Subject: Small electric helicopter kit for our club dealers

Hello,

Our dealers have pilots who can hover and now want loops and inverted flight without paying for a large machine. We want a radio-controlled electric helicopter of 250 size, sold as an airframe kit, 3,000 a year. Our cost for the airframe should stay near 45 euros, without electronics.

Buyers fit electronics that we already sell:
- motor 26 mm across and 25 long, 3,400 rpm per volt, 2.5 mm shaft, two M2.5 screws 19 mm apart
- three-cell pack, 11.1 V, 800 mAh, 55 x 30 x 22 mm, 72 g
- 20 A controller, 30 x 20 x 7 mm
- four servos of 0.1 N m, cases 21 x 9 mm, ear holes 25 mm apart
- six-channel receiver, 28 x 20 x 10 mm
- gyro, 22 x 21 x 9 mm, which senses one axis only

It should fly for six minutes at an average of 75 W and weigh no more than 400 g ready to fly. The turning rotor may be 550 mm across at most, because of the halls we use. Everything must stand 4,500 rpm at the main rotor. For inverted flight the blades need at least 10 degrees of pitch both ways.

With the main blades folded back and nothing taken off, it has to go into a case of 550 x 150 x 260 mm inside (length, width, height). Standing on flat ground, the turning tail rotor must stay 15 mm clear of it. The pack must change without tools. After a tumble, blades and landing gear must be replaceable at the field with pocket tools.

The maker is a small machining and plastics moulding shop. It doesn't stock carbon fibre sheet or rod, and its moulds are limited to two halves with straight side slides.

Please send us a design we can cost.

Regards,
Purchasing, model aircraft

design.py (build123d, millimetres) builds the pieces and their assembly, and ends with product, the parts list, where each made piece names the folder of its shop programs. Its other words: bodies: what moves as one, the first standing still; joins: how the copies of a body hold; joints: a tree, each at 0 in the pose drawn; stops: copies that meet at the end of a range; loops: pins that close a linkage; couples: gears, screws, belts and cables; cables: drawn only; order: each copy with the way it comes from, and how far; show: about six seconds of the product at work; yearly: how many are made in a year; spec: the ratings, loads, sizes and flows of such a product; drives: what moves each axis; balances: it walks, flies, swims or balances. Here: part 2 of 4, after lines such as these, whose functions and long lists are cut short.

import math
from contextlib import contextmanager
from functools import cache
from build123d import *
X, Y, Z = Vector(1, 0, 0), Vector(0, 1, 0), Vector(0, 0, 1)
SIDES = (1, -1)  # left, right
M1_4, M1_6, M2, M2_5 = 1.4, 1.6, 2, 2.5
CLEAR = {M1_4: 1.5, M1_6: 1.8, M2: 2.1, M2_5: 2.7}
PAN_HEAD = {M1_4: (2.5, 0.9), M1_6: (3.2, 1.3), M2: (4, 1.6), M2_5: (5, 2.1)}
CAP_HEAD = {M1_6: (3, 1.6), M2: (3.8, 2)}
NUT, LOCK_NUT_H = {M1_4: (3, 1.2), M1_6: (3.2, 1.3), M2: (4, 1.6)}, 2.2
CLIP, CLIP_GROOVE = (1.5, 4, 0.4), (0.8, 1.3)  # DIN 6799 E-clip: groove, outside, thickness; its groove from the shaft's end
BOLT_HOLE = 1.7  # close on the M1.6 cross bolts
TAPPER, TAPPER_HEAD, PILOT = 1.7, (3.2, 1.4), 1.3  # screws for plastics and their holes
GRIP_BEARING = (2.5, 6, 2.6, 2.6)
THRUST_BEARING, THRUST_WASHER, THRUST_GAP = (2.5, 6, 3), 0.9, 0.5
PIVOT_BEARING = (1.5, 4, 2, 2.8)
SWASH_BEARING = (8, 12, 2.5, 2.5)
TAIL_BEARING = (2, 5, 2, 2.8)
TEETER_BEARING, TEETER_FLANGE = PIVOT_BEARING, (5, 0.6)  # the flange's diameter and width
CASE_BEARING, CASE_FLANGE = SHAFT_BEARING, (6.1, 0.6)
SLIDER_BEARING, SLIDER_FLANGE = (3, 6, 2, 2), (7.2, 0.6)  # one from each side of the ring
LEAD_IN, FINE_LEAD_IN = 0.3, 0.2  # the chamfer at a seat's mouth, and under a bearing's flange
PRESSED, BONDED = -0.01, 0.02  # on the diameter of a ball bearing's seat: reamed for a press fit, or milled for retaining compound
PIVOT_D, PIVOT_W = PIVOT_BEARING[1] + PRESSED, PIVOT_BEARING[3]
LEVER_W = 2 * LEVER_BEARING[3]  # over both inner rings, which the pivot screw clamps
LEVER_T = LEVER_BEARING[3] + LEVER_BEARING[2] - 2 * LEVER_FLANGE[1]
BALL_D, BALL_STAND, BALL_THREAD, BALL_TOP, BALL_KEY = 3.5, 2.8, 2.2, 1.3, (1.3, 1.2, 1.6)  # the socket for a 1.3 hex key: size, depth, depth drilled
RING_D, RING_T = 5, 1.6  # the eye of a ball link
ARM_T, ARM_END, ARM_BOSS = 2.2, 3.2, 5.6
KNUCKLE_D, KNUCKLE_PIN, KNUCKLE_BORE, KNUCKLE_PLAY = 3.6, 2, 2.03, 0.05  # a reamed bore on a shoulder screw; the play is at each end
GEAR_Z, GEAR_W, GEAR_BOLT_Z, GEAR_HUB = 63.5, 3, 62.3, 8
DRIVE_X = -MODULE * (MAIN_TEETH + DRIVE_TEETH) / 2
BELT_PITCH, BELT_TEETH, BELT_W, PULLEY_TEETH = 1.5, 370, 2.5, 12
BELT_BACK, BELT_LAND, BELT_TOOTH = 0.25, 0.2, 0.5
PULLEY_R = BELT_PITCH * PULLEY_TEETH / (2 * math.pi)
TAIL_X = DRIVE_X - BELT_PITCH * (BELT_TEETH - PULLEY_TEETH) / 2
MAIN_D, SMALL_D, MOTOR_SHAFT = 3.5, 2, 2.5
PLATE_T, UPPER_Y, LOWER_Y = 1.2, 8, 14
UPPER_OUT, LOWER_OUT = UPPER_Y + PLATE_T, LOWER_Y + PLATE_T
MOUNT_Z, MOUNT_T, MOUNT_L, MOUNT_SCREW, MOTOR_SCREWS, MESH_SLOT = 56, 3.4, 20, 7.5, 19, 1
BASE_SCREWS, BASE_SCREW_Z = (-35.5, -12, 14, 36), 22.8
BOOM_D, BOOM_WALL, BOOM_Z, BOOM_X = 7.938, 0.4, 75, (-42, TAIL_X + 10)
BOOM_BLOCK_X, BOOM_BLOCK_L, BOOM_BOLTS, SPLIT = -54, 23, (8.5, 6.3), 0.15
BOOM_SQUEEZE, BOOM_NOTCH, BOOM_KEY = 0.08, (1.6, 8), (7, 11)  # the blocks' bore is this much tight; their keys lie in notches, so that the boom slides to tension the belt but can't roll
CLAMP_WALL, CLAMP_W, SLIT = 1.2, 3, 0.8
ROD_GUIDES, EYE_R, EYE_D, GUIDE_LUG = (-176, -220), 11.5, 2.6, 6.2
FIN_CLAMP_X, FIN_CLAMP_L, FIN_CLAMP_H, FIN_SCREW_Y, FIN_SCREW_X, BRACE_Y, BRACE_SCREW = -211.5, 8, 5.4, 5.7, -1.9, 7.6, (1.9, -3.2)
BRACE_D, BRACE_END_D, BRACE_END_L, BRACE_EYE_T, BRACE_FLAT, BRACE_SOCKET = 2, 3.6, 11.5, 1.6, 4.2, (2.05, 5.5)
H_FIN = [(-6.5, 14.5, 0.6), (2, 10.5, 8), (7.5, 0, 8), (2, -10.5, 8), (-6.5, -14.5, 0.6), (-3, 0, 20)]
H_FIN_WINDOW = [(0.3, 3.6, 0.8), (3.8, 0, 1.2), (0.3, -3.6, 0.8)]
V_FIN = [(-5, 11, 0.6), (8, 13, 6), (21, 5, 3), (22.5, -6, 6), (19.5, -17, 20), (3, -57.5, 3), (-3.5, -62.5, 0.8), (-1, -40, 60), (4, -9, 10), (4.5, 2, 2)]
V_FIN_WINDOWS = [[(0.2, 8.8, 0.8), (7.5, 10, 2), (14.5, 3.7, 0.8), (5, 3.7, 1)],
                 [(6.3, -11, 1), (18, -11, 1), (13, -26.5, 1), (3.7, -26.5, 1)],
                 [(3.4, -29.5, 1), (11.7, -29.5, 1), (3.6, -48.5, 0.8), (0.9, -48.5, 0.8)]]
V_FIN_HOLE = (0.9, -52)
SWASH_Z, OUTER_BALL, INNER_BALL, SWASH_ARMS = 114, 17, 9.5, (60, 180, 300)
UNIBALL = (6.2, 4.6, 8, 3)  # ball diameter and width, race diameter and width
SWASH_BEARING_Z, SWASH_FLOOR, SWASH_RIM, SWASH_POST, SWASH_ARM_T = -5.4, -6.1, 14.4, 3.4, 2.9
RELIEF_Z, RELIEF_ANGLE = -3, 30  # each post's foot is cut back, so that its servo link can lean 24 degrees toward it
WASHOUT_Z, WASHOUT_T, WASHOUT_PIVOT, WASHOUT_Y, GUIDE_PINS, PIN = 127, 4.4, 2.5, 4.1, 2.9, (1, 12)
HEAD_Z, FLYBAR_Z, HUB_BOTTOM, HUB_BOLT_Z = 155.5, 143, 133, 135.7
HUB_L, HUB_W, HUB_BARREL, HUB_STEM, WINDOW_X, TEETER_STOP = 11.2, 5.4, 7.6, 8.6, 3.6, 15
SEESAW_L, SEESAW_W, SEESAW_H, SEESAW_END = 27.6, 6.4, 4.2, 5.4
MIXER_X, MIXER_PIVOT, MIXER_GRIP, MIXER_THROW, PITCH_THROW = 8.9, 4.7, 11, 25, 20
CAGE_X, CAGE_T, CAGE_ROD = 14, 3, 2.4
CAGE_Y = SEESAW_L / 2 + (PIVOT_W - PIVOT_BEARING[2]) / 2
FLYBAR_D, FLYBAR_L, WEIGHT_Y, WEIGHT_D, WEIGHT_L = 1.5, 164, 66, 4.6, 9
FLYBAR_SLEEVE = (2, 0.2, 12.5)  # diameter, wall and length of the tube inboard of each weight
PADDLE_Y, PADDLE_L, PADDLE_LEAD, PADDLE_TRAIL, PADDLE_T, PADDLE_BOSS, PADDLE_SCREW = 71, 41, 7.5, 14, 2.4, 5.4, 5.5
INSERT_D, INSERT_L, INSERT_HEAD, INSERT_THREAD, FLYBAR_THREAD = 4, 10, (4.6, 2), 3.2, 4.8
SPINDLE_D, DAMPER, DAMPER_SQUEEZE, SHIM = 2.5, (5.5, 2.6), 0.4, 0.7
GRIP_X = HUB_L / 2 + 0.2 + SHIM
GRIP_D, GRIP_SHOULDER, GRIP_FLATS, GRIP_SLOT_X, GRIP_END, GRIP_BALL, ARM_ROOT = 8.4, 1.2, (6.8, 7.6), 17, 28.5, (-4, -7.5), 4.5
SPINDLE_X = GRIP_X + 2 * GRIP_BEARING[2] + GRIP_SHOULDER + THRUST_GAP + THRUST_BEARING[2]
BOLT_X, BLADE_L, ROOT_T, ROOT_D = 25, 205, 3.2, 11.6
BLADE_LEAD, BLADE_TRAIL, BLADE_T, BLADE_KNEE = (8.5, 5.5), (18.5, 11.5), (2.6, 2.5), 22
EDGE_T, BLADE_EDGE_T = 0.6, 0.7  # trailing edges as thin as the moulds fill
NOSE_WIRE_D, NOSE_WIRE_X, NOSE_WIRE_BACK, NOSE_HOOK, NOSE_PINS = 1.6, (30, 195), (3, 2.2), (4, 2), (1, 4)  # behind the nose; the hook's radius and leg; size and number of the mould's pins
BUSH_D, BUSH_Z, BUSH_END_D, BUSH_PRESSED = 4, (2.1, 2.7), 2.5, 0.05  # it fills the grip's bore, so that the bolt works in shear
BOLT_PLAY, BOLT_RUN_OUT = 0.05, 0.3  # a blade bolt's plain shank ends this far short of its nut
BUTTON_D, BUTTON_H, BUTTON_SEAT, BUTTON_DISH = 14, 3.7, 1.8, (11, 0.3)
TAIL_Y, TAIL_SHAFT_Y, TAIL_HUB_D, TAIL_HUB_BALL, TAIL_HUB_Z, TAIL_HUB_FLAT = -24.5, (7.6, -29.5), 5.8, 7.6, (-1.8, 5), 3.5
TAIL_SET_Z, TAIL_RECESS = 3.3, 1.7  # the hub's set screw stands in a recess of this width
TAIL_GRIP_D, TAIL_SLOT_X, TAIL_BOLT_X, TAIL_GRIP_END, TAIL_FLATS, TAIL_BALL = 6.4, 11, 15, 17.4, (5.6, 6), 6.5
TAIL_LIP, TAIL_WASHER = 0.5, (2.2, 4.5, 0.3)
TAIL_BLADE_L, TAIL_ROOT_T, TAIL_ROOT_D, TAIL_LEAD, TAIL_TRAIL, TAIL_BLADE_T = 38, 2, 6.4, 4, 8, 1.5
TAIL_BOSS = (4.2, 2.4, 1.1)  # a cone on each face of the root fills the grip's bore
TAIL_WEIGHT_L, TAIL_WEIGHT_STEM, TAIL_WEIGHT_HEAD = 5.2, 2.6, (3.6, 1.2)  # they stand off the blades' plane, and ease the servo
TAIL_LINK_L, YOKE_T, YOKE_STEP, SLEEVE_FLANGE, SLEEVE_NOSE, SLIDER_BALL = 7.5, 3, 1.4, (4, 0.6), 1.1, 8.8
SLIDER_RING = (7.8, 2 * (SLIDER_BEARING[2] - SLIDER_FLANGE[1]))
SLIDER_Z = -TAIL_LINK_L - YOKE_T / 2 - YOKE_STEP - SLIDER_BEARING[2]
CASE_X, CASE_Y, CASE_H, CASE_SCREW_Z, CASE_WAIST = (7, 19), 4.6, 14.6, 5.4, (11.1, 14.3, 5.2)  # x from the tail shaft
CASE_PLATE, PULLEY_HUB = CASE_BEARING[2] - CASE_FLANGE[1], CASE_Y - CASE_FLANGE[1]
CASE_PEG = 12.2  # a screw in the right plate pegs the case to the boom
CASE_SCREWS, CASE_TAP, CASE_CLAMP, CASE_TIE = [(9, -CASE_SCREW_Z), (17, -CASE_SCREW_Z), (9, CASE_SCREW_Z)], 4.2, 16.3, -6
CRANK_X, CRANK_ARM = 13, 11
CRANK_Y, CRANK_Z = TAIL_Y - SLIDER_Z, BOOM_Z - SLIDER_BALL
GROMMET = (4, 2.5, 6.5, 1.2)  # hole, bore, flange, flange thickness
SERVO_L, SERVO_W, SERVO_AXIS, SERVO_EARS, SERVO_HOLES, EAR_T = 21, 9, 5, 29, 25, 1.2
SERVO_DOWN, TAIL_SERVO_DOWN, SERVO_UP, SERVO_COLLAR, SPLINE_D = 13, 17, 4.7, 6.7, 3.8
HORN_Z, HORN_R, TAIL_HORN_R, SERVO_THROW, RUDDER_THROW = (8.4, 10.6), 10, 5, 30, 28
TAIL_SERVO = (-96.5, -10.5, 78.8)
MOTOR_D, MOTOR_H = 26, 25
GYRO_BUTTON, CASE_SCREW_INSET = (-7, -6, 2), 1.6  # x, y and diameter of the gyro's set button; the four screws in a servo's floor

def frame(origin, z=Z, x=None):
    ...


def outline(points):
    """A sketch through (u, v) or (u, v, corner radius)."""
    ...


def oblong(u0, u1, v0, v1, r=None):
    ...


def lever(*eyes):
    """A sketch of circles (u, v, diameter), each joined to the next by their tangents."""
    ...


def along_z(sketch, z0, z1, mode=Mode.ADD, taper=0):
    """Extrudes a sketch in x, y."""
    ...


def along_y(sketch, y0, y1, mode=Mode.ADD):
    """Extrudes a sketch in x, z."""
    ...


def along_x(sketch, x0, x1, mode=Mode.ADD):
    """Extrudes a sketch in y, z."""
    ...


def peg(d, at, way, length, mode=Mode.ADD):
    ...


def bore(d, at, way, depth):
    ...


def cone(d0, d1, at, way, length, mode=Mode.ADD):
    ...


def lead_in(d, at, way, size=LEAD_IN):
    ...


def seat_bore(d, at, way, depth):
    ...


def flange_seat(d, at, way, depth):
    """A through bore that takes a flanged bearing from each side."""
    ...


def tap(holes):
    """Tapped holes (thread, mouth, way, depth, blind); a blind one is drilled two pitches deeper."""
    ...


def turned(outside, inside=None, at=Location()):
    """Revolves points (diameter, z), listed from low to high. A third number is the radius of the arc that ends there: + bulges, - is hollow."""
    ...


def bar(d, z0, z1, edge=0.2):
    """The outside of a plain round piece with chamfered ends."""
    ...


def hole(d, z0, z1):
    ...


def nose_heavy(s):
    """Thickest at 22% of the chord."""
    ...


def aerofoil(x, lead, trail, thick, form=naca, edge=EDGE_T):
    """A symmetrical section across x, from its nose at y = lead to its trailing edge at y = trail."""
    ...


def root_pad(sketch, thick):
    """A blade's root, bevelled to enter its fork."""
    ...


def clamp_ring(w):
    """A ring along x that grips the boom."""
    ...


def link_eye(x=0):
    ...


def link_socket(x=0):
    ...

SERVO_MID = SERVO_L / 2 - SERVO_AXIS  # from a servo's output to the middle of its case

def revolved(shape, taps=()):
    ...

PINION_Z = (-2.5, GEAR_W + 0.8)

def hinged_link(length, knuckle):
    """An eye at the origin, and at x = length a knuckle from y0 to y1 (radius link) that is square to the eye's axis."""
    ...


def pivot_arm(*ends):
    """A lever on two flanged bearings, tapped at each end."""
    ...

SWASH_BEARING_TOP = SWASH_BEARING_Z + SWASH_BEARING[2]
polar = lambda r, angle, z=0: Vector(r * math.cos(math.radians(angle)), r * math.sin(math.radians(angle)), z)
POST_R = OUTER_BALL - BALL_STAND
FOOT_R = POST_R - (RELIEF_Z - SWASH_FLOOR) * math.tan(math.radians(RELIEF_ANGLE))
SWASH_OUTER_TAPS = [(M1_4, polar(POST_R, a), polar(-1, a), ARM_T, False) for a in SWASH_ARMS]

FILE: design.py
def make_swash_outer_ring():
    with BuildPart() as ring:
        peg(SWASH_RIM, (0, 0, SWASH_FLOOR), Z, SWASH_BEARING_TOP - SWASH_FLOOR)
        for angle in SWASH_ARMS:
            along_z(outline([(0, -3.6), (POST_R, -SWASH_POST / 2), (POST_R, SWASH_POST / 2), (0, 3.6)]).moved(Rot(0, 0, angle)), SWASH_FLOOR, SWASH_FLOOR + SWASH_ARM_T)
            along_z(oblong(POST_R - ARM_T, POST_R, -SWASH_POST / 2, SWASH_POST / 2).moved(Rot(0, 0, angle)), SWASH_FLOOR, SWASH_POST / 2)
            extrude(outline([(FOOT_R, SWASH_FLOOR), (POST_R, SWASH_FLOOR), (POST_R, RELIEF_Z)]).moved(Rot(90, 0, 0)).moved(Rot(0, 0, angle)), SWASH_POST, both=True, mode=Mode.SUBTRACT)
        seat_bore(SWASH_BEARING[1] + BONDED, (0, 0, SWASH_BEARING_TOP), -Z, SWASH_BEARING[2])
        bore(SWASH_BEARING[1] - 1, (0, 0, SWASH_FLOOR), Z, SWASH_BEARING[2])
        tap(SWASH_OUTER_TAPS)
    return ring.part


WASHOUT_TAPS = [(M1_4, (s * WASHOUT_PIVOT, s * WASHOUT_Y, 0), -s * Y, 2.5, True) for s in SIDES]
WASHOUT_ENDS = (INNER_BALL - WASHOUT_PIVOT, -CAGE_X - WASHOUT_PIVOT)
WASHOUT_ARM_Y = WASHOUT_Y + LEVER_W / 2
RADIUS_KNUCKLE = (-0.8, WASHOUT_ARM_Y - LEVER_T / 2 - KNUCKLE_PLAY)
PIN_HOLE = PIN[0] + 0.05


def make_washout_base():
    with BuildPart() as base:
        along_z(oblong(-HUB_STEM / 2, HUB_STEM / 2, -2.9, 2.9, 1.5), -WASHOUT_T / 2, WASHOUT_T / 2)
        for s in SIDES:
            along_z(oblong(s * WASHOUT_PIVOT - 1.8, s * WASHOUT_PIVOT + 1.8, *sorted((0, s * WASHOUT_Y))), -WASHOUT_T / 2, WASHOUT_T / 2)
        bore(MAIN_D + 0.03, (0, 0, -WASHOUT_T / 2), Z, WASHOUT_T)
        for s in SIDES:
            bore(PIN_HOLE, (s * GUIDE_PINS, 0, -WASHOUT_T / 2), Z, WASHOUT_T)
        tap(WASHOUT_TAPS)
    return base.part


def make_washout_arm():
    return pivot_arm(*WASHOUT_ENDS)


def make_radius_link():
    return hinged_link(WASHOUT_Z - SWASH_Z, RADIUS_KNUCKLE)


# ---- Rotor head

FLYBAR_DROP, HUB_DROP = FLYBAR_Z - HEAD_Z, HUB_BOTTOM - HEAD_Z
WINDOW_H = SEESAW_H / 2 / math.cos(math.radians(TEETER_STOP)) + HUB_W / 2 * math.tan(math.radians(TEETER_STOP))  # its edges stop the seesaw
HUB_TAPS = [(M1_6, (0, 0, HUB_BARREL / 2), -Z, HUB_BARREL / 2 - 1.2, False)]
PIN_DEPTH, SPINDLE_BORE = 2.5, 3.2
CHEEK_X = HUB_L / 2 - TEETER_FLANGE[1]


def make_hub():
    with BuildPart() as hub:
        side = [(HUB_STEM / 2, HUB_DROP), (HUB_STEM / 2, FLYBAR_DROP - 5.6), (CHEEK_X, FLYBAR_DROP - 3.6), (CHEEK_X, FLYBAR_DROP + 3.6), (HUB_L / 2, FLYBAR_DROP + 5.6), (HUB_L / 2, 0)]
        along_y(outline(side + [(-x, z) for x, z in side[::-1]]), -HUB_W / 2, HUB_W / 2)
        with BuildSketch(Plane.YZ):
            RegularPolygon(HUB_BARREL / 2, 8, major_radius=False, rotation=22.5)
        extrude(amount=HUB_L / 2, both=True)
        along_y(oblong(-WINDOW_X, WINDOW_X, FLYBAR_DROP - WINDOW_H, FLYBAR_DROP + WINDOW_H, 1), -HUB_W, HUB_W, Mode.SUBTRACT)
        flange_seat(PIVOT_D, (-CHEEK_X, 0, FLYBAR_DROP), X, 2 * CHEEK_X)
        bore(SPINDLE_BORE, (-HUB_L / 2, 0, 0), X, HUB_L)
        for s in SIDES:
            seat_bore(DAMPER[0], (s * HUB_L / 2, 0, 0), -s * X, DAMPER[1] - 0.2)
            bore(PIN_HOLE, (s * GUIDE_PINS, 0, HUB_DROP), Z, PIN_DEPTH)
        bore(MAIN_D + 0.02, (0, 0, HUB_DROP), Z, FLYBAR_DROP - HUB_DROP)
        bore(BOLT_HOLE, (0, -HUB_W, HUB_BOLT_Z - HEAD_Z), Y, 2 * HUB_W)
        tap(HUB_TAPS)
    return hub.part


DISH_Z = BUTTON_H - BUTTON_DISH[1]
BUTTON = ([(4.6, 0), (4.6, BUTTON_H - 1.3), (BUTTON_D - 0.4, BUTTON_H - 0.8), (BUTTON_D, BUTTON_H - 0.6), (BUTTON_D, BUTTON_H - 0.3), (BUTTON_D - 0.6, BUTTON_H)],
          [*hole(CLEAR[M1_6], 0, BUTTON_SEAT), *hole(3.5, BUTTON_SEAT, DISH_Z), *hole(BUTTON_DISH[0], DISH_Z, BUTTON_H)])
SPINDLE = bar(SPINDLE_D, 0.05 - SPINDLE_X, SPINDLE_X - 0.05, 0.15), None
SPINDLE_TAPS = [(M1_6, (0, 0, s * (SPINDLE_X - 0.05)), -s * Z, 4.3, True) for s in SIDES]
SPINDLE_SHIM = [(5, 0), (5, 0.4), (3.4, 0.4), (3.4, SHIM)], hole(SPINDLE_D + 0.05, 0, SHIM)
THRUST_SPACER = hole(GRIP_BEARING[1] - 0.1, 0, THRUST_GAP), hole(5, 0, THRUST_GAP)  # from the radial bearing's outer ring to the thrust bearing
END_WASHER = hole(4.4, 0, 0.5), hole(M1_6 + 0.1, 0, 0.5)


def make_button():
    return revolved(BUTTON)


def make_spindle():
    return revolved(SPINDLE, SPINDLE_TAPS)


def make_spindle_shim():
    return revolved(SPINDLE_SHIM)


def make_thrust_spacer():
    return revolved(THRUST_SPACER)


def grip(d, x0, slot_x, bolt_x, end, flats, root_t, bolt, ball, bearing, shoulder):
    """A forked barrel along x with a pitch arm; the blade lies in x, y. `shoulder`: where the bore is narrow."""
    side, pad = math.copysign(1, ball[1]), ball[0] + BALL_STAND
    with BuildPart() as piece:
        peg(d, (x0, 0, 0), X, end - x0)
        along_z(outline([(x0, -d), (slot_x - 3, -d), (slot_x - 3, -d / 2), (slot_x - 1, -flats[0] / 2), (end, -flats[0] / 2, flats[0] / 2 - 0.4),
                         (end, flats[0] / 2, flats[0] / 2 - 0.4), (slot_x - 1, flats[0] / 2), (slot_x - 3, d / 2), (slot_x - 3, d), (x0, d)]), -flats[1] / 2, flats[1] / 2, Mode.INTERSECT)
        reach, inner = abs(ball[1]) + ARM_END / 2, abs(ball[1]) - ARM_END / 2
        arm = [(pad, reach), (pad + ARM_ROOT, reach), (x0 + ARM_ROOT, d / 2 - 0.6), (x0, d / 2 - 0.6), (x0, d / 2 + 0.6), (pad, inner - 0.6)] if cranked(ball) else [
            (pad, reach), (pad + ARM_T, reach), (pad + ARM_T, d / 2 - 0.6), (x0, d / 2 - 0.6)]
        along_z(outline([(u, side * v) for u, v in arm]), -ARM_END / 2, ARM_END / 2)
        along_y(oblong(slot_x, end, -root_t / 2, root_t / 2), -d, d, Mode.SUBTRACT)
        bore(bearing[1] - 0.8, (x0, 0, 0), X, end)
        if shoulder[0] > x0:
            seat_bore(bearing[1] + BONDED, (x0, 0, 0), X, shoulder[0] - x0)
        bore(bearing[1] + BONDED, (shoulder[1], 0, 0), X, end)
        lead_in(bearing[1] + BONDED, (end, 0, 0), -X, FINE_LEAD_IN)
        bore(bolt + BOLT_PLAY, (bolt_x, 0, -d), Z, 2 * d)
        tap(grip_taps(ball))
    return piece.part


def cranked(ball):
    """A main grip's arm reaches back past the hub; a tail grip's stands straight out."""
    return ball[0] < 0


def grip_taps(ball):
    return [(M1_4, (ball[0] + BALL_STAND, ball[1], 0), X, ARM_T + 0.5 * cranked(ball), cranked(ball))]


GRIP_SEATS = (GRIP_X + GRIP_BEARING[2], GRIP_X + GRIP_BEARING[2] + GRIP_SHOULDER)


def make_main_grip():
    return grip(GRIP_D, GRIP_X, GRIP_SLOT_X, BOLT_X, GRIP_END, GRIP_FLATS, ROOT_T, M2, GRIP_BALL, GRIP_BEARING, GRIP_SEATS)


nose_y = lambda x: -BLADE_LEAD[0] + (BLADE_LEAD[0] - BLADE_LEAD[1]) * (x - BLADE_KNEE) / (BLADE_L - BLADE_KNEE)
WIRE_ROOT, WIRE_TIP = (Vector(x, nose_y(x) + back) for x, back in zip(NOSE_WIRE_X, NOSE_WIRE_BACK))
WIRE_RUN = (WIRE_ROOT - WIRE_TIP).length
NOSE_WIRE = frame(WIRE_TIP, Z, WIRE_TIP - WIRE_ROOT)
BLADE_BUSH = [(BUSH_END_D, -BUSH_Z[1]), *hole(BUSH_D, -BUSH_Z[0], BUSH_Z[0]), (BUSH_END_D, BUSH_Z[1])], hole(M2 + BOLT_PLAY, -BUSH_Z[1], BUSH_Z[1])


def make_nose_wire():
    """Moulded into a main blade, it brings the centre of mass forward to 35% of the chord, near the pitch axis, against flutter. From its tip along -x, with a hook that takes its pull"""
    with BuildLine() as path:
        Line((0, 0), (-WIRE_RUN, 0))
        hook = CenterArc((-WIRE_RUN, NOSE_HOOK[0]), NOSE_HOOK[0], -90, -90)
        PolarLine(hook @ 1, NOSE_HOOK[1], 90)
    with BuildPart() as wire:
        with BuildSketch(Plane.YZ):
            Circle(NOSE_WIRE_D / 2)
        sweep(path=path.wire())
    return wire.part


def make_blade_bush():
    return revolved(BLADE_BUSH)


def make_main_blade():
    """About its bolt; the leading edge is at -y."""
    with BuildPart() as blade:
        loft([aerofoil(x, -BLADE_LEAD[k], BLADE_TRAIL[k], BLADE_T[k], nose_heavy, BLADE_EDGE_T) for x, k in ((-ROOT_D / 2, 0), (BLADE_KNEE, 0), (BLADE_L, 1))], ruled=True)
        along_z(outline([(0, -ROOT_D / 2 + 0.5), (9, -BLADE_LEAD[0] - 0.5), (BLADE_L - 16, -BLADE_LEAD[0] - 0.5), (BLADE_L - 3.5, -BLADE_LEAD[1] + 1.5, 5), (BLADE_L - 0.2, BLADE_TRAIL[1] + 1), (BLADE_L - 0.2, 25),
                         (BLADE_KNEE + 1, 25), (BLADE_KNEE - 4, 8, 14), (0, ROOT_D / 2 - 0.5)]), -ROOT_T, ROOT_T, Mode.INTERSECT)
        root_pad(lever((0, 0, ROOT_D), (13, -1, 6)), ROOT_T)
        bore(BUSH_D - BUSH_PRESSED, (0, 0, -ROOT_T), Z, 2 * ROOT_T)
        add(NOSE_WIRE * make_nose_wire(), mode=Mode.SUBTRACT)
        for k in range(NOSE_PINS[1]):  # where the mould's pins hold the wire
            bore(NOSE_PINS[0], WIRE_ROOT + (WIRE_TIP - WIRE_ROOT) * (k + 0.5) / NOSE_PINS[1] - Z * ROOT_T, Z, 2 * ROOT_T)
    return blade.part


SEESAW_MID, SEESAW_NECK, FLYBAR_BORE = MIXER_PIVOT + 1.7, 3.4, 1.9
SEESAW_D = 7  # over the corners of its middle, which so clear the round corners of the hub's window
SEESAW_SEAT = SEESAW_L / 2 - PIVOT_BEARING[2]
SEESAW_HALF = [(SEESAW_D, SEESAW_MID), (SEESAW_NECK, SEESAW_MID), (SEESAW_NECK, SEESAW_SEAT - 0.8), *bar(SEESAW_END, SEESAW_SEAT - 0.8, SEESAW_L / 2)]
SEESAW_BORE = [(FLYBAR_BORE, SEESAW_SEAT - 0.5), *hole(2.6, SEESAW_SEAT - 0.5, SEESAW_SEAT), *hole(PIVOT_D, SEESAW_SEAT, SEESAW_L / 2 - LEAD_IN), (PIVOT_D + 2 * LEAD_IN, SEESAW_L / 2)]
SEESAW = ([(d, -z) for d, z in SEESAW_HALF[::-1]] + SEESAW_HALF,
          [(d, -z) for d, z in SEESAW_BORE[::-1]] + SEESAW_BORE)
SEESAW_TAPS = [(M1_4, (SEESAW_W / 2, 0, z), -X, SEESAW_W, False) for z in (-MIXER_PIVOT, 0, MIXER_PIVOT)]
MIXER_ENDS = (MIXER_PIVOT - MIXER_GRIP, MIXER_PIVOT + INNER_BALL)
MIXER_SLEEVE_L = MIXER_X - LEVER_W / 2 - SEESAW_W / 2
MIXER_SLEEVE = [(2.8, 0), (2.8, MIXER_SLEEVE_L - 0.8), (2.2, MIXER_SLEEVE_L)], hole(CLEAR[M1_4], 0, MIXER_SLEEVE_L)


def make_seesaw():
    """The flybar runs along its z."""
    with BuildPart() as seesaw:
        turned(*SEESAW)
        for s in SIDES:
            along_z(oblong(*sorted((s * SEESAW_W / 2, s * 5)), -5, 5), -SEESAW_MID, SEESAW_MID, Mode.SUBTRACT)
            along_z(oblong(-5, 5, *sorted((s * SEESAW_H / 2, s * 5))), -SEESAW_MID, SEESAW_MID, Mode.SUBTRACT)
        tap(SEESAW_TAPS)
    return seesaw.part


def make_mixer_sleeve():
    return revolved(MIXER_SLEEVE)


def make_mixing_arm():
    return pivot_arm(*MIXER_ENDS)


CAGE_BOSS = 5.4
CAGE_BAR_TAPS = [(M1_6, (0, CAGE_BOSS / 2, CAGE_T / 2), -Y, CAGE_BOSS, False)]
CAGE_ROD_HALF = [(1.8, 1.5), (1.8, 3), (CAGE_ROD, 5), (CAGE_ROD, CAGE_Y)]
CAGE_ROD_SHAPE = [(d, -z) for d, z in CAGE_ROD_HALF[::-1]] + [(*CAGE_ROD_HALF[0], BALL_D / 2)] + CAGE_ROD_HALF[1:], None
CAGE_ROD_TAPS = [(M1_4, (0, 0, s * CAGE_Y), -s * Z, 3.6, True) for s in SIDES]


def make_cage_bar():
    with BuildPart() as piece:
        along_z(lever((-CAGE_X, 0, ARM_END), (0, 0, 4), (CAGE_X, 0, ARM_END)), 0, CAGE_T)
        peg(CAGE_BOSS, (0, 0, 0), Z, CAGE_T)
        bore(FLYBAR_D + 0.05, (0, 0, 0), Z, CAGE_T)
        for s in SIDES:
            bore(CLEAR[M1_4], (s * CAGE_X, 0, 0), Z, CAGE_T)
        tap(CAGE_BAR_TAPS)
    return piece.part


def make_cage_rod():
    return revolved(CAGE_ROD_SHAPE, CAGE_ROD_TAPS)


def make_flybar():
    with BuildPart() as flybar:
        peg(M1_4, (0, 0, -FLYBAR_L / 2), Z, FLYBAR_L)  # threaded ends for the paddles
        peg(FLYBAR_D, (0, 0, FLYBAR_THREAD - FLYBAR_L / 2), Z, FLYBAR_L - 2 * FLYBAR_THREAD)
    return flybar.part


def make_flybar_sleeve():
    d, thick, length = FLYBAR_SLEEVE
    return revolved((hole(d, 0, length), hole(d - 2 * thick, 0, length)))


WEIGHT = bar(WEIGHT_D, -WEIGHT_L / 2, WEIGHT_L / 2, 0.3), None
WEIGHT_TAPS = [(M2, (0, 0, WEIGHT_L / 2), -Z, WEIGHT_L / 2 + 0.8, True)]
PADDLE_INSERT = [(INSERT_D - 0.4, -INSERT_L), (INSERT_D, 0.3 - INSERT_L), (INSERT_D, 0), *bar(INSERT_HEAD[0], 0, INSERT_HEAD[1], 0.3)], hole(FLYBAR_D + 0.05, INSERT_THREAD - INSERT_L, INSERT_HEAD[1])
INSERT_TAPS = [(M1_4, (0, 0, -INSERT_L), Z, INSERT_THREAD, False), (M1_6, (0, INSERT_D / 2, -PADDLE_SCREW), -Y, INSERT_D, False)]  # the thread bears the pull, the set screw keeps the paddle's angle


def make_flybar_weight():
    with BuildPart() as weight:
        turned(*WEIGHT)
        tap(WEIGHT_TAPS)
        bore(FLYBAR_D + 0.05, (-WEIGHT_D, 0, 0), X, 2 * WEIGHT_D)
    return weight.part


def make_paddle_insert():
    with BuildPart() as insert:
        turned(PADDLE_INSERT[0])
        bore(FLYBAR_D + 0.05, (0, 0, INSERT_THREAD - INSERT_L), Z, INSERT_L)
        tap(INSERT_TAPS)
    return insert.part


PADDLE_SEAT = (INSERT_D + 0.22, INSERT_D + 0.04)  # with draft, and room for the insert's glue
PADDLE_BORE = FLYBAR_L / 2 - PADDLE_Y + 1  # the flybar's end stands free in it


def make_paddle():
    """Along x from its root; the leading edge is at -y."""
    with BuildPart() as paddle:
        loft([aerofoil(x, -PADDLE_LEAD, PADDLE_TRAIL, PADDLE_T) for x in (0, PADDLE_L + 1)], ruled=True)
        along_z(outline([(0.5, -2), (6, -PADDLE_LEAD - 1), (PADDLE_L - 6, -PADDLE_LEAD - 1), (PADDLE_L, 0, 15), (PADDLE_L, PADDLE_TRAIL + 1), (6, PADDLE_TRAIL + 1), (0.5, 6, 5)]), -3, 3, Mode.INTERSECT)
        turned([(PADDLE_BOSS - 0.6, 0), (PADDLE_BOSS, 1), (PADDLE_BOSS, INSERT_L + 1), (1.2, 19, 25)], at=frame((0, 0, 0), X, Y))
        cone(*PADDLE_SEAT, (0, 0, 0), X, INSERT_L, Mode.SUBTRACT)
        bore(FLYBAR_D + 0.1, (0, 0, 0), X, PADDLE_BORE)
        bore(CLEAR[M1_6], (PADDLE_SCREW, 0, 0), Z, PADDLE_BOSS)
    return paddle.part


# ---- Boom

BOOM_L, BOOM_STOP = BOOM_X[0] - BOOM_X[1], BOOM_X[1] - TAIL_X
PEG_HOLE = (CLEAR[M1_4], (-BOOM_D / 2, 0, CASE_PEG - BOOM_STOP), X, 2 * BOOM_WALL)


def make_boom():
    """From its rear end along z; x is to the left."""
    width, length = BOOM_NOTCH
    with BuildPart() as boom:
        turned(hole(BOOM_D, 0, BOOM_L), hole(BOOM_D - 2 * BOOM_WALL, 0, BOOM_L))
        along_x(lever((0, BOOM_L - length + width / 2, width), (0, BOOM_L, width)), -BOOM_D, BOOM_D, Mode.SUBTRACT)
        bore(*PEG_HOLE)
    return boom.part


LIP_TOP = TAIL_SERVO[2] - EAR_T - BOOM_Z


def make_servo_clamp():
    with BuildPart() as clamp:
        clamp_ring(CLAMP_W + 0.6)
        along_x(oblong(TAIL_SERVO[1] - 2.4, 0, -LIP_TOP, LIP_TOP, 0.8), -CLAMP_W / 2 - 0.3, CLAMP_W / 2 + 0.3)
        along_x(oblong(-20, 0, -SLIT / 2, SLIT / 2), -CLAMP_W, CLAMP_W, Mode.SUBTRACT)
        bore(BOOM_D, (-CLAMP_W, 0, 0), X, 2 * CLAMP_W)
        bore(CLEAR[M1_6], (0, TAIL_SERVO[1], -LIP_TOP), Z, 2 * LIP_TOP)
    return clamp.part


GUIDE_LIP, GUIDE_NUT = 2.4, 3.6
ROD_GUIDE_TAPS = [(M1_4, (0, -GUIDE_LUG, -GUIDE_NUT), Z, GUIDE_NUT - SLIT / 2, False)]


def make_rod_guide():
    with BuildPart() as guide:
        clamp_ring(CLAMP_W)
        along_x(oblong(-GUIDE_LUG - 1.7, 0, -GUIDE_NUT, GUIDE_LIP, 0.8), -CLAMP_W / 2, CLAMP_W / 2)
        along_x(oblong(-1.1, 1.1, -EYE_R, 0), -CLAMP_W / 2, CLAMP_W / 2)
        peg(EYE_D + 1.8, (-CLAMP_W / 2, 0, -EYE_R), X, CLAMP_W)
        along_x(oblong(-20, 0, -SLIT / 2, SLIT / 2), -CLAMP_W, CLAMP_W, Mode.SUBTRACT)
        bore(BOOM_D, (-CLAMP_W, 0, 0), X, 2 * CLAMP_W)
        bore(EYE_D, (-CLAMP_W, 0, -EYE_R), X, 2 * CLAMP_W)
        bore(CLEAR[M1_4], (0, -GUIDE_LUG, 0), Z, GUIDE_LIP)
        tap(ROD_GUIDE_TAPS)
    return guide.part


def fin_clamp(screw_hole, braces):
    """Half a clamp, above z = SPLIT."""
    with BuildPart() as clamp:
        clamp_ring(FIN_CLAMP_L)
        for s in SIDES:
            cone(4, 3.7, (FIN_SCREW_X, s * FIN_SCREW_Y, 0), Z, FIN_CLAMP_H)
            if braces:
                along_y(lever((BRACE_SCREW[0], -BRACE_SCREW[1], 3.6), (BRACE_SCREW[0], 0, 3.8)), *sorted((s * 3, s * BRACE_Y)))
        split(bisect_by=Plane.XY.offset(SPLIT))
        bore(BOOM_D, (-FIN_CLAMP_L, 0, 0), X, 2 * FIN_CLAMP_L)
        for s in SIDES:
            bore(screw_hole, (FIN_SCREW_X, s * FIN_SCREW_Y, 0), Z, FIN_CLAMP_H)
            if braces:
                bore(PILOT, (BRACE_SCREW[0], s * BRACE_Y, -BRACE_SCREW[1]), -s * Y, 4)
    return clamp.part


def make_fin_saddle():
    return fin_clamp(CLEAR[M1_6], False)


def make_brace_saddle():
    return fin_clamp(PILOT, True)


def make_horizontal_fin():
    with BuildPart() as fin:
        with BuildSketch():
            add(outline(H_FIN))
            add(outline(H_FIN_WINDOW), mode=Mode.SUBTRACT)
            with GridLocations(0, 2 * FIN_SCREW_Y, 1, 2):
                Circle(CLEAR[M1_6] / 2, mode=Mode.SUBTRACT)
        extrude(amount=PLATE_T)
    return fin.part


def make_vertical_fin():
    with BuildPart() as fin:
        with BuildSketch():
            add(outline(V_FIN))
            for window in V_FIN_WINDOWS:
                add(outline(window), mode=Mode.SUBTRACT)
            with Locations(*CASE_SCREWS[:2], V_FIN_HOLE):
                Circle(CLEAR[M1_4] / 2, mode=Mode.SUBTRACT)
        extrude(amount=PLATE_T)
    return fin.part


BRACE_END = [(BRACE_END_D - 1.2, -1.8), (BRACE_END_D, -1.2), (BRACE_END_D, BRACE_END_L - 3), (2.9, BRACE_END_L)], None
BRACE_EYES = (Vector(BASE_SCREWS[0], LOWER_OUT + BRACE_EYE_T / 2, BASE_SCREW_Z), Vector(FIN_CLAMP_X + BRACE_SCREW[0], BRACE_Y + BRACE_EYE_T / 2, BOOM_Z + BRACE_SCREW[1]))
BRACE_SPAN = BRACE_EYES[0] - BRACE_EYES[1]
BRACE_WAY = Vector(BRACE_SPAN.Y, 0, math.hypot(BRACE_SPAN.X, BRACE_SPAN.Z) - 2 * BRACE_END_L)  # from socket to socket: they lean as the braces spread
BRACE_L = int(BRACE_WAY.length + 2 * BRACE_SOCKET[1] - 1)


def make_brace_end():
    with BuildPart() as end:
        turned(*BRACE_END)
        for s in SIDES:
            along_z(oblong(*sorted((s * BRACE_EYE_T / 2, s * 3)), -3, 3), -2, BRACE_FLAT, Mode.SUBTRACT)
        bore(CLEAR[M1_6], (-2, 0, 0), X, 4)
        bore(BRACE_SOCKET[0], Z * BRACE_END_L + BRACE_WAY.normalized(), -BRACE_WAY, BRACE_SOCKET[1] + 1)
    return end.part


def make_brace():
    return revolved((hole(BRACE_D, -BRACE_L / 2, BRACE_L / 2), None))


# ---- Tail, about the tail shaft

CASE_TAPS = [(M1_4, (x, s * CASE_Y, z), -s * Y, CASE_TAP, True) for s in SIDES for x, z in CASE_SCREWS] + [(M1_4, (CASE_CLAMP, CASE_Y, CASE_SCREW_Z), -Y, CASE_Y - SLIT / 2, False)]
CRANK_LUG = (CRANK_Z - BOOM_Z + LEVER_W / 2, 3)  # underside and height
CRANK_TAPS = [(M1_4, (CRANK_X, CRANK_Y, CRANK_LUG[0]), Z, CRANK_LUG[1], False)]
PEG_TAPS = [(M1_4, (CASE_PEG, -CASE_Y - CASE_PLATE, 0), Y, CASE_PLATE, False)]
CASE_TIE_SHAPE = bar(2.8, -CASE_Y, CASE_Y), None
CASE_TIE_TAPS = [(M1_4, (0, 0, s * CASE_Y), -s * Z, CASE_TAP, True) for s in SIDES]


def make_tail_case():
    with BuildPart() as case:
        along_x(oblong(-CASE_Y, CASE_Y, -CASE_H / 2, CASE_H / 2), *CASE_X)
        fillet(case.edges().filter_by(Axis.Y), 1.2)
        bore(BOOM_D - 2 * BOOM_WALL, (CASE_X[0], 0, 0), X, CASE_X[1])
        seat_bore(BOOM_D, (CASE_X[1], 0, 0), -X, CASE_X[1] - BOOM_STOP)
        along_y(oblong(*CASE_WAIST, CASE_H, 1.3), -CASE_Y, CASE_Y, Mode.SUBTRACT)
        bore(CLEAR[M1_4], (CASE_PEG, -CASE_Y, 0), Y, CASE_Y)
        along_z(oblong(BOOM_STOP + 2, CASE_X[1], -SLIT / 2, SLIT / 2), 0, CASE_H, Mode.SUBTRACT)
        bore(CLEAR[M1_4], (CASE_CLAMP, -CASE_Y, CASE_SCREW_Z), Y, CASE_Y)
        tap(CASE_TAPS)
    return case.part


def tail_plate(side):
    y0, y1 = sorted((side * CASE_Y, side * (CASE_Y + CASE_PLATE)))
    with BuildPart() as plate:
        along_y(outline([(CASE_TIE - 2.2, 1.6, 2), (-1, 4.6, 6), (CASE_X[0] + 1, CASE_H / 2, 2), (CASE_X[0] + 4.4, CASE_H / 2, 1.8), (CASE_PEG + 2, 1.6, 3), (CASE_X[1], -2.6, 2), (CASE_X[1], -CASE_H / 2, 1.8),
                         (CASE_X[0] + 1, -CASE_H / 2, 2), (-1, -4.6, 6), (CASE_TIE - 2.2, -1.6, 2)]), y0, y1)
        bore(CASE_BEARING[1] + PRESSED, (0, y0, 0), Y, CASE_PLATE)
        lead_in(CASE_BEARING[1] + PRESSED, (0, side * CASE_Y, 0), side * Y, FINE_LEAD_IN)
        for x, z in [*CASE_SCREWS, (CASE_TIE, 0)]:
            bore(CLEAR[M1_4], (x, y0, z), Y, CASE_PLATE)
        if side < 0:  # the bellcrank's lug
            along_y(oblong(CRANK_X - 1.8, CRANK_X + 1.8, CRANK_LUG[0], sum(CRANK_LUG), 0.4), CRANK_Y - 1.9, y1)
            tap(CRANK_TAPS + PEG_TAPS)
    return plate.part


def make_left_tail_plate():
    return tail_plate(1)


def make_right_tail_plate():
    return tail_plate(-1)


def make_tail_tie():
    return revolved(CASE_TIE_SHAPE, CASE_TIE_TAPS)


TAIL_HUB = ([(math.sqrt(TAIL_HUB_BALL ** 2 - 4 * TAIL_HUB_Z[0] ** 2), TAIL_HUB_Z[0]), (TAIL_HUB_D, math.sqrt(TAIL_HUB_BALL ** 2 - TAIL_HUB_D ** 2) / 2, TAIL_HUB_BALL / 2),
             (TAIL_HUB_D, TAIL_HUB_Z[1] - 0.6), (TAIL_HUB_D - 1.6, TAIL_HUB_Z[1])], hole(SMALL_D + 0.02, *TAIL_HUB_Z))
TAIL_HUB_TAPS = [(M2, (TAIL_HUB_FLAT, 0, 0), -X, 2 * TAIL_HUB_FLAT, False), (M1_6, (0, TAIL_HUB_D / 2, TAIL_SET_Z), -Y, TAIL_HUB_D, False)]
# A tail grip pulls 136 N. Its lip and a spacer share that between two bearings in tandem; with the weight's couple, each has an equivalent static load (ISO 76) of 46 N, and a rating of 50 N.
TAIL_SPACER_L = TAIL_BEARING[3] - TAIL_BEARING[2]

TAIL_GRIP_X = TAIL_HUB_FLAT + TAIL_SPACER_L / 2 - TAIL_LIP
TAIL_GRIP_BALL = (TAIL_GRIP_X - BALL_STAND, TAIL_BALL)
TAIL_SEATS = (TAIL_GRIP_X, TAIL_GRIP_X + TAIL_LIP)
TAIL_SPACER = hole(TAIL_BEARING[1] - 0.05, 0, TAIL_SPACER_L), hole(TAIL_BEARING[1] - 1, 0, TAIL_SPACER_L)
TAIL_WEIGHT = [*hole(TAIL_WEIGHT_STEM, 0, TAIL_WEIGHT_L - TAIL_WEIGHT_HEAD[1]), *bar(TAIL_WEIGHT_HEAD[0], TAIL_WEIGHT_L - TAIL_WEIGHT_HEAD[1], TAIL_WEIGHT_L)], None
TAIL_WEIGHT_TAPS = [(M1_6, (0, 0, 0), Z, 2.8, True)]


def make_tail_hub():
    with BuildPart() as hub:
        turned(*TAIL_HUB)
        for s in SIDES:
            along_z(oblong(*sorted((s * TAIL_HUB_FLAT, s * TAIL_HUB_D)), -3, 3), *TAIL_HUB_Z, Mode.SUBTRACT)
        lead_in(TAIL_HUB[1][0][0], (0, 0, TAIL_HUB_Z[0]), Z)
        tap(TAIL_HUB_TAPS)
    return hub.part


def make_tail_grip():
    return grip(TAIL_GRIP_D, TAIL_GRIP_X, TAIL_SLOT_X, TAIL_BOLT_X, TAIL_GRIP_END, TAIL_FLATS, TAIL_ROOT_T, M1_6, TAIL_GRIP_BALL, TAIL_BEARING, TAIL_SEATS)


def make_tail_spacer():
    return revolved(TAIL_SPACER)


def make_tail_weight():
    return revolved(TAIL_WEIGHT, TAIL_WEIGHT_TAPS)


def make_tail_blade():
    """About its bolt; the leading edge is at +y."""
    with BuildPart() as blade:
        loft([aerofoil(x, TAIL_LEAD, -TAIL_TRAIL, TAIL_BLADE_T) for x in (-1, TAIL_BLADE_L + 1)], ruled=True)
        along_z(outline([(0, 2.7), (4.5, TAIL_LEAD + 0.5), (TAIL_BLADE_L - 7.5, TAIL_LEAD + 0.5), (TAIL_BLADE_L, 1, 6), (TAIL_BLADE_L, -TAIL_TRAIL - 1), (5.5, -TAIL_TRAIL - 1), (0, -2.7)]), -2, 2, Mode.INTERSECT)
        turned(bar(TAIL_ROOT_D, -TAIL_ROOT_T / 2, TAIL_ROOT_T / 2, FINE_LEAD_IN))
        for s in SIDES:
            cone(*TAIL_BOSS[:2], (0, 0, s * TAIL_ROOT_T / 2), s * Z, TAIL_BOSS[2])
        bore(M1_6 + BOLT_PLAY, (0, 0, -TAIL_GRIP_D / 2), Z, TAIL_GRIP_D)
    return blade.part


SLEEVE_Z = (SLIDER_Z - SLIDER_BEARING[2], YOKE_T / 2 - TAIL_LINK_L + SLEEVE_NOSE)  # as long as the travel allows, so that the ball can't cock it
SLIDER_SLEEVE = ([*hole(SLEEVE_FLANGE[0], SLEEVE_Z[0] - SLEEVE_FLANGE[1], SLEEVE_Z[0]), (SLIDER_BEARING[0], SLEEVE_Z[0]), (SLIDER_BEARING[0], SLEEVE_Z[1] - 0.2), (SLIDER_BEARING[0] - 0.2, SLEEVE_Z[1])],
                 hole(SMALL_D + 0.03, SLEEVE_Z[0] - SLEEVE_FLANGE[1], SLEEVE_Z[1]))
TAIL_LINK_T = 2
YOKE_FACE = TAIL_GRIP_BALL[0] + TAIL_LINK_T / 2 + KNUCKLE_PLAY
YOKE_TAPS = [(M1_4, (s * YOKE_FACE, s * TAIL_BALL, 0), s * X, ARM_T, False) for s in SIDES]
SLIDER_RING_TAPS = [(M1_4, (SLIDER_BALL - BALL_STAND, 0, 0), -X, SLIDER_BALL - BALL_STAND - 2.8, False)]


def make_slider_sleeve():
    return revolved(SLIDER_SLEEVE)


def make_slider_ring():
    with BuildPart() as ring:
        peg(SLIDER_RING[0], (0, 0, -SLIDER_RING[1] / 2), Z, SLIDER_RING[1])
        along_z(oblong(0, SLIDER_BALL - BALL_STAND, -ARM_END / 2, ARM_END / 2), -SLIDER_RING[1] / 2, SLIDER_RING[1] / 2)
        flange_seat(SLIDER_BEARING[1] + PRESSED, (0, 0, -SLIDER_RING[1] / 2), Z, SLIDER_RING[1])
        tap(SLIDER_RING_TAPS)
    return ring.part


def make_yoke():
    with BuildPart() as yoke:
        peg(5, (0, 0, -YOKE_T / 2), Z, YOKE_T)
        peg(SLEEVE_FLANGE[0], (0, 0, -YOKE_T / 2), -Z, YOKE_STEP)
        for turn in (0, 180):
            along_z(outline([(0, 0), (1.8, 0), (YOKE_FACE + ARM_T, 4), (YOKE_FACE + ARM_T, TAIL_BALL + ARM_END / 2), (YOKE_FACE, TAIL_BALL + ARM_END / 2), (YOKE_FACE, 4), (0, 2)]).moved(Rot(0, 0, turn)), -YOKE_T / 2, YOKE_T / 2)
        bore(SLIDER_BEARING[0] - 0.02, (0, 0, YOKE_T / 2), -Z, YOKE_T + YOKE_STEP)
        tap(YOKE_TAPS)
    return yoke.part


def make_tail_link():
    with BuildPart() as link:
        link_eye()
        along_z(oblong(0, TAIL_LINK_L, -1.1, 1.1), -RING_T / 2, RING_T / 2)
        peg(KNUCKLE_D, (TAIL_LINK_L, 0, -TAIL_LINK_T / 2), Z, TAIL_LINK_T)
        bore(KNUCKLE_BORE, (TAIL_LINK_L, 0, -TAIL_LINK_T), Z, 2 * TAIL_LINK_T)
        link_socket()
    return link.part


BELLCRANK_TAPS = [(M1_4, (0, CRANK_ARM, LEVER_T / 2), -Z, LEVER_T, False)]
CRANK_EYE = BALL_D + 0.02  # reamed for the slider's ball


def make_bellcrank():
    with BuildPart() as crank:
        along_z(lever((-CRANK_X, 0, 3.6), (0, 0, 3.8), (0, CRANK_ARM, ARM_END)), -LEVER_T / 2, LEVER_T / 2)
        for x, d, seat in ((0, ARM_BOSS, PIVOT_D), (-CRANK_X, RING_D + 0.2, CRANK_EYE)):
            peg(d, (x, 0, -LEVER_T / 2), Z, LEVER_T)
            flange_seat(seat, (x, 0, -LEVER_T / 2), Z, LEVER_T)
        tap(BELLCRANK_TAPS)
    return crank.part


# ---- Bought parts

def make_screw(d, length, head=None, point=0.0):
    """Pan head with a cross recess; a tapping screw has a point."""
    across, high = head or PAN_HEAD[d]
    with BuildPart() as screw:
        turned([(0.3 if point else d - 0.4, -length), (d, (point or 0.2) - length), (d, 0), (across, 0), (across, 0.45 * high), (0.62 * across, high, 0.8 * high)])
        cross_recess(across, high)
    return screw.part


def cross_recess(across, high):
    with Locations((0, 0, high)):
        with PolarLocations(0, 2, angular_range=180):
            Box(0.55 * across, 0.14 * across, 1.2 * high, mode=Mode.SUBTRACT)


def make_cap_screw(d, length):
    across, high = CAP_HEAD[d]
    with BuildPart() as screw:
        turned([(d - 0.4, -length), (d, 0.2 - length), (d, 0), (across, 0), (across, high - 0.15), (across - 0.3, high)])
        with BuildSketch(Plane.XY.offset(high)):
            RegularPolygon(0.75, 6, major_radius=False)
        extrude(amount=-0.55 * high, mode=Mode.SUBTRACT)
    return screw.part


def make_collar_screw(shoulder):
    with BuildPart() as screw:
        turned([(1, -2), (M1_4, -1.8), (M1_4, 0), (KNUCKLE_PIN, 0), (KNUCKLE_PIN, shoulder), (3, shoulder), (3, shoulder + 0.5), (2.2, shoulder + 0.9)], at=Pos(0, 0, -shoulder))
        cross_recess(3, 0.9)
    return screw.part


def make_set_screw(d, length):
    with BuildPart() as screw:
        turned([(0.75 * d, -length), (d, 0.2 - length), (d, 0)])
        with BuildSketch():
            RegularPolygon(0.22 * d, 6, major_radius=False)
        extrude(amount=-0.8, mode=Mode.SUBTRACT)
    return screw.part


def make_nut(d):
    with BuildPart() as nut:
        with BuildSketch():
            RegularPolygon(NUT[d][0] / 2, 6, major_radius=False)
            Circle(d / 2, mode=Mode.SUBTRACT)
        extrude(amount=NUT[d][1])
    return nut.part


def make_lock_nut():
    with BuildPart() as nut:
        add(make_nut(M2))
        turned([(3.8, NUT[M2][1]), (3.8, LOCK_NUT_H - 0.3), (3.2, LOCK_NUT_H)], hole(M2, NUT[M2][1], LOCK_NUT_H))
    return nut.part


def make_clip():
    """Open toward -x."""
    with BuildPart() as clip:
        turned(hole(CLIP[1], 0, CLIP[2]), hole(CLIP[0], 0, CLIP[2]))
        along_z(outline([(0, 0.64), (-1, 0.64), (-2, 0.9), (-2, -0.9), (-1, -0.64), (0, -0.64)]), 0, CLIP[2], Mode.SUBTRACT)
    return clip.part


def make_thrust_seat():
    """The thrust bearing's wide-bored washer, with the ring of balls."""
    d, outside, high = THRUST_BEARING
    top = high - THRUST_WASHER
    return revolved(([*hole(outside, 0, THRUST_WASHER), *hole(outside - 0.6, THRUST_WASHER, top)], [*hole(d + 0.2, 0, THRUST_WASHER), *hole(d + 0.6, THRUST_WASHER, top)]))


def make_thrust_runner():
    d, outside, high = THRUST_BEARING
    return revolved((hole(outside - 0.2, high - THRUST_WASHER, high), hole(d, high - THRUST_WASHER, high)))


def make_inner_ring(size):
    d, outside, _, wide = size
    land, race = d + 0.28 * (outside - d), d + 0.14 * (outside - d)
    return revolved(([*hole(land, -wide / 2, -0.4), *hole(race, -0.4, 0.4), *hole(land, 0.4, wide / 2)], hole(d, -wide / 2, wide / 2)))


def make_outer_ring(size, flange=None):
    """With its balls and its sunken shields; a flange is at +z."""
    d, outside, wide, _ = size
    lip, gap, race, z = outside - 0.25 * (outside - d), d + 0.28 * (outside - d) + 0.1, d + 0.14 * (outside - d) + 0.04, wide / 2
    rim = bar(outside, -z, z, 0.1)
    if flange:
        rim[2:] = [(outside, z - flange[1]), *hole(flange[0], z - flange[1], z)]
    return revolved((rim, [*hole(lip, -z, 0.15 - z), *hole(gap, 0.15 - z, -0.38), *hole(race, -0.38, 0.38), *hole(gap, 0.38, z - 0.15), *hole(lip, z - 0.15, z)]))


def make_uniball():
    d, wide = UNIBALL[:2]
    land = math.sqrt(d ** 2 - wide ** 2)
    return revolved(([(land, -wide / 2), (land, wide / 2, d / 2)], hole(MAIN_D + 0.04, -wide / 2, wide / 2)))


def make_uniball_race():
    with BuildPart() as race:
        turned(bar(UNIBALL[2], -UNIBALL[3] / 2, UNIBALL[3] / 2, 0.1))
        Sphere(UNIBALL[0] / 2 + 0.02, mode=Mode.SUBTRACT)
    return race.part


def make_damper():
    """Drawn at its free length: the spindle's screws squeeze it."""
    return revolved((bar(DAMPER[0], 0, DAMPER[1] + DAMPER_SQUEEZE, 0.4), hole(SPINDLE_D, 0, DAMPER[1] + DAMPER_SQUEEZE)))


def make_grommet():
    seat, inside, flange, thick = GROMMET
    return revolved(([*bar(flange, -0.5 - thick, -0.5, 0.3), *hole(seat, -0.5, 0.5), *bar(flange, 0.5, 0.5 + thick, 0.3)], hole(inside, -0.5 - thick, 0.5 + thick)))


def make_belt():
    """From the drive pulley at the origin, with a quarter twist inside the boom; the teeth of that length are left out."""
    span, straight, out, land = DRIVE_X - TAIL_X, 6 * BELT_PITCH, PULLEY_R + BELT_BACK, PULLEY_R - BELT_LAND
    with BuildSketch() as wrap:
        add(lever((0, 0, 2 * out), (-2 * straight, 0, 2 * out)))
        add(lever((0, 0, 2 * land), (-2 * straight, 0, 2 * land)), mode=Mode.SUBTRACT)
        add(oblong(-3 * straight, -straight, -2 * out, 2 * out), mode=Mode.SUBTRACT)
        with Locations(*[polar(land - 0.05, a) for a in range(-90, 91, 360 // PULLEY_TEETH)], *[(-k * BELT_PITCH, s * (land - 0.05)) for k in range(1, 6) for s in SIDES]):
            Circle(BELT_TOOTH - 0.15)
    with BuildPart() as belt:
        for end in (Location(), Pos(-span, 0, 0) * Rot(90, 0, 0) * Rot(0, 0, 180)):
            extrude(wrap.sketch.moved(end), BELT_W / 2, both=True)
        for s in SIDES:
            strand = oblong(*sorted((s * land, s * out)), -BELT_W / 2, BELT_W / 2)
            loft([strand.moved(Rot(90 * k / 6, 0, 0) * frame((-straight - (span - 2 * straight) * k / 6, 0, 0), X, Y)) for k in range(7)], ruled=True)
    return belt.part


def make_servo_case(down):
    """The ears' underside is at z = 0, the output on the z axis."""
    with BuildPart() as case:
        along_z(oblong(SERVO_AXIS - SERVO_L, SERVO_AXIS, -SERVO_W / 2, SERVO_W / 2, 1), -down, SERVO_UP)
        for z in (2.4, 2.5 - down):  # seams of lid and floor
            along_z(oblong(-20, 10, -6, 6) - oblong(SERVO_AXIS - SERVO_L + 0.2, SERVO_AXIS - 0.2, 0.2 - SERVO_W / 2, SERVO_W / 2 - 0.2, 0.8), z, z + 0.25, Mode.SUBTRACT)
        along_z(oblong(-SERVO_MID - SERVO_EARS / 2, SERVO_EARS / 2 - SERVO_MID, -SERVO_W / 2, SERVO_W / 2, 1), 0, EAR_T)
        along_z(lever((0, 0, SERVO_W - 0.6), (-5, 0, 4)), SERVO_UP, SERVO_COLLAR)
        for s in SIDES:
            bore(CLEAR[M1_6], (s * SERVO_HOLES / 2 - SERVO_MID, 0, 0), Z, EAR_T)
        bore(SPLINE_D + 0.1, (0, 0, SERVO_COLLAR), -Z, 3)
        with Locations((-SERVO_MID, 0, -down)):
            with GridLocations(SERVO_L - 2 * CASE_SCREW_INSET, SERVO_W - 2 * CASE_SCREW_INSET, 2, 2):  # sunk screw heads
                Cylinder(1.1, 1.2, mode=Mode.SUBTRACT)
                Cylinder(0.85, 0.6, align=(Align.CENTER, Align.CENTER, Align.MIN))
                Box(1.2, 0.3, 0.7, mode=Mode.SUBTRACT)
    return case.part


SPLINE_TOP = HORN_Z[1] - 1
SPLINE_TAPS = [(M1_6, (0, 0, SPLINE_TOP), -Z, 3.6, False)]


def make_servo_output():
    return revolved((hole(SPLINE_D, SERVO_COLLAR - 2.9, SPLINE_TOP), None), SPLINE_TAPS)


def make_horn(r, spare=0):
    with BuildPart() as horn:
        along_z(lever((0, 0, 5), (r, 0, 3.4)), *HORN_Z)
        if spare:
            along_z(lever((0, 0, 5), (-spare, 0, 3.4)), *HORN_Z)
            for x in (spare, spare - 2.5, spare - 5):
                bore(1, (-x, 0, HORN_Z[0]), Z, ARM_T)
        peg(5.8, (0, 0, SERVO_COLLAR + 0.3), Z, HORN_Z[1] - SERVO_COLLAR - 0.3)
        bore(SPLINE_D, (0, 0, SERVO_COLLAR), Z, SPLINE_TOP - SERVO_COLLAR)
        bore(CLEAR[M1_6], (0, 0, 0), Z, HORN_Z[1])
        bore(CLEAR[M1_4], (r, 0, HORN_Z[0]), Z, ARM_T)
    return horn.part


MOTOR_TAPS = [(M2_5, (0, s * MOTOR_SCREWS / 2, 0), -Z, 3.6, False) for s in SIDES]


def make_motor_base():
    """Its face is at z = 0, and the bell hangs below."""
    with BuildPart() as base:
        turned([(7, -20), (7, -3.6), (MOTOR_D, -3.6), (MOTOR_D, -1.2), (MOTOR_D - 2.4, 0)], hole(MOTOR_SHAFT + 0.05, -20, 0))
        for s in SIDES:
            bore(5, (s * 8, 0, 0), -Z, 3.6)
        tap(MOTOR_TAPS)
    return base.part


def make_motor_stator():
    with BuildPart() as stator:
        peg(10, (0, 0, -18), Z, 11)
        for angle in range(0, 360, 40):
            along_z(oblong(4, 9, -1.9, 1.9, 1).moved(Rot(0, 0, angle)), -19.5, -5.5)
            along_z(oblong(8.8, 10, -2.8, 2.8).moved(Rot(0, 0, angle)), -18, -7)
        bore(7, (0, 0, -20), Z, 15)
    return stator.part


def make_motor_bell():
    with BuildPart() as bell:
        turned([(MOTOR_D - 6, -MOTOR_H), (MOTOR_D, 3 - MOTOR_H), (MOTOR_D, -4.2)], [(0, -MOTOR_H), (0, 3.5 - MOTOR_H), (MOTOR_D - 4.4, 3.5 - MOTOR_H), (MOTOR_D - 4.4, -4.2)])
        with Locations((0, 0, -MOTOR_H)):
            with PolarLocations(6.5, 5):
                Cylinder(2.2, 8, mode=Mode.SUBTRACT)
        peg(MOTOR_SHAFT, (0, 0, -MOTOR_H), Z, MOTOR_H + GEAR_Z - MOUNT_Z + PINION_Z[1])
    return bell.part


def make_block(length, width, high, r=0.0):
    """A battery, a pad or a plug, standing on z = 0."""
    with BuildPart() as block:
        Box(length, width, high, align=(Align.CENTER, Align.CENTER, Align.MIN))
        if r:
            fillet(block.edges(), r)
    return block.part


def make_unit_case(size, wall, opening):
    """The case or sleeve of an electronic unit, open for its leads at -x over that width."""
    with BuildPart() as case:
        add(make_block(*size, 1))
        along_z(oblong(wall - size[0] / 2, size[0] / 2 - wall, wall - size[1] / 2, size[1] / 2 - wall, 0.5), wall, size[2] - wall, Mode.SUBTRACT)
        along_x(oblong(-opening[0] / 2, opening[0] / 2, (size[2] - opening[1]) / 2, (size[2] + opening[1]) / 2), -size[0] / 2, wall - size[0] / 2, Mode.SUBTRACT)
    return case.part


def make_unit_board(size, wall, start, chips, pins=()):
    """Its circuit board from x = start on, with chips (x, y, length, width, height) and header pins (y, z)."""
    with BuildPart() as board:
        along_z(oblong(start, size[0] / 2 - wall, wall - size[1] / 2, size[1] / 2 - wall, 0.6), wall, wall + 1)
        for x, y, length, width, high in chips:
            along_z(oblong(x - length / 2, x + length / 2, y - width / 2, y + width / 2), wall + 1, wall + 1 + high)
        for y, z in pins:
            peg(HEADER_PIN[0], (start, y, z), -X, HEADER_PIN[1])
    return board.part


PLUG, PIN_PITCH, HEADER_PIN, CHANNELS, HEADER_X, HEADER_Z = (14, 2.5, 7.8), 2.54, (0.7, 5.5), 6, -9, 5.1  # standard 2.54 mm servo plugs
CHANNEL_Y = [PIN_PITCH * (k - (CHANNELS - 1) / 2) for k in range(CHANNELS)]
HEADER_PINS = [(y, HEADER_Z + k * PIN_PITCH) for y in CHANNEL_Y for k in (-1, 0, 1)]
POWER_PLUG, POWER_PIN, MOTOR_PLUG = (9, 4.6, 8), (1.8, 5, 3.8), (10.5, 4.6, 11)  # pin: diameter, length, spacing
LEAD_D, POWER_D, POWER_BEND, PHASE_PITCH = 0.9, 2.3, 7, 3.2  # supply and phase leads are 18 AWG silicone wire, for 20 A
FLAT_LEAD = (3 * LEAD_D + 0.1, LEAD_D + 0.1)  # the room that a three-core lead takes under a tie
CONTROLLER_CHIPS = [*[(x, y, 5, 4, 1.5) for x in (-2, 4, 10) for y in (-6, -1)], (6, 5.5, 5, 5, 1), (-1, 5.5, 4, 3, 1.5), (-10, 3, 8, 5, 4.6)]  # six FETs, processor, regulator, capacitor
RECEIVER_CHIPS = [(HEADER_X + 1.2, 0, 2.4, 15.4, 7), (1, 3, 5, 5, 1), (8, -3, 4, 4, 1), (8, 5, 3.2, 2.5, 1)]  # pin header, processor, radio, crystal
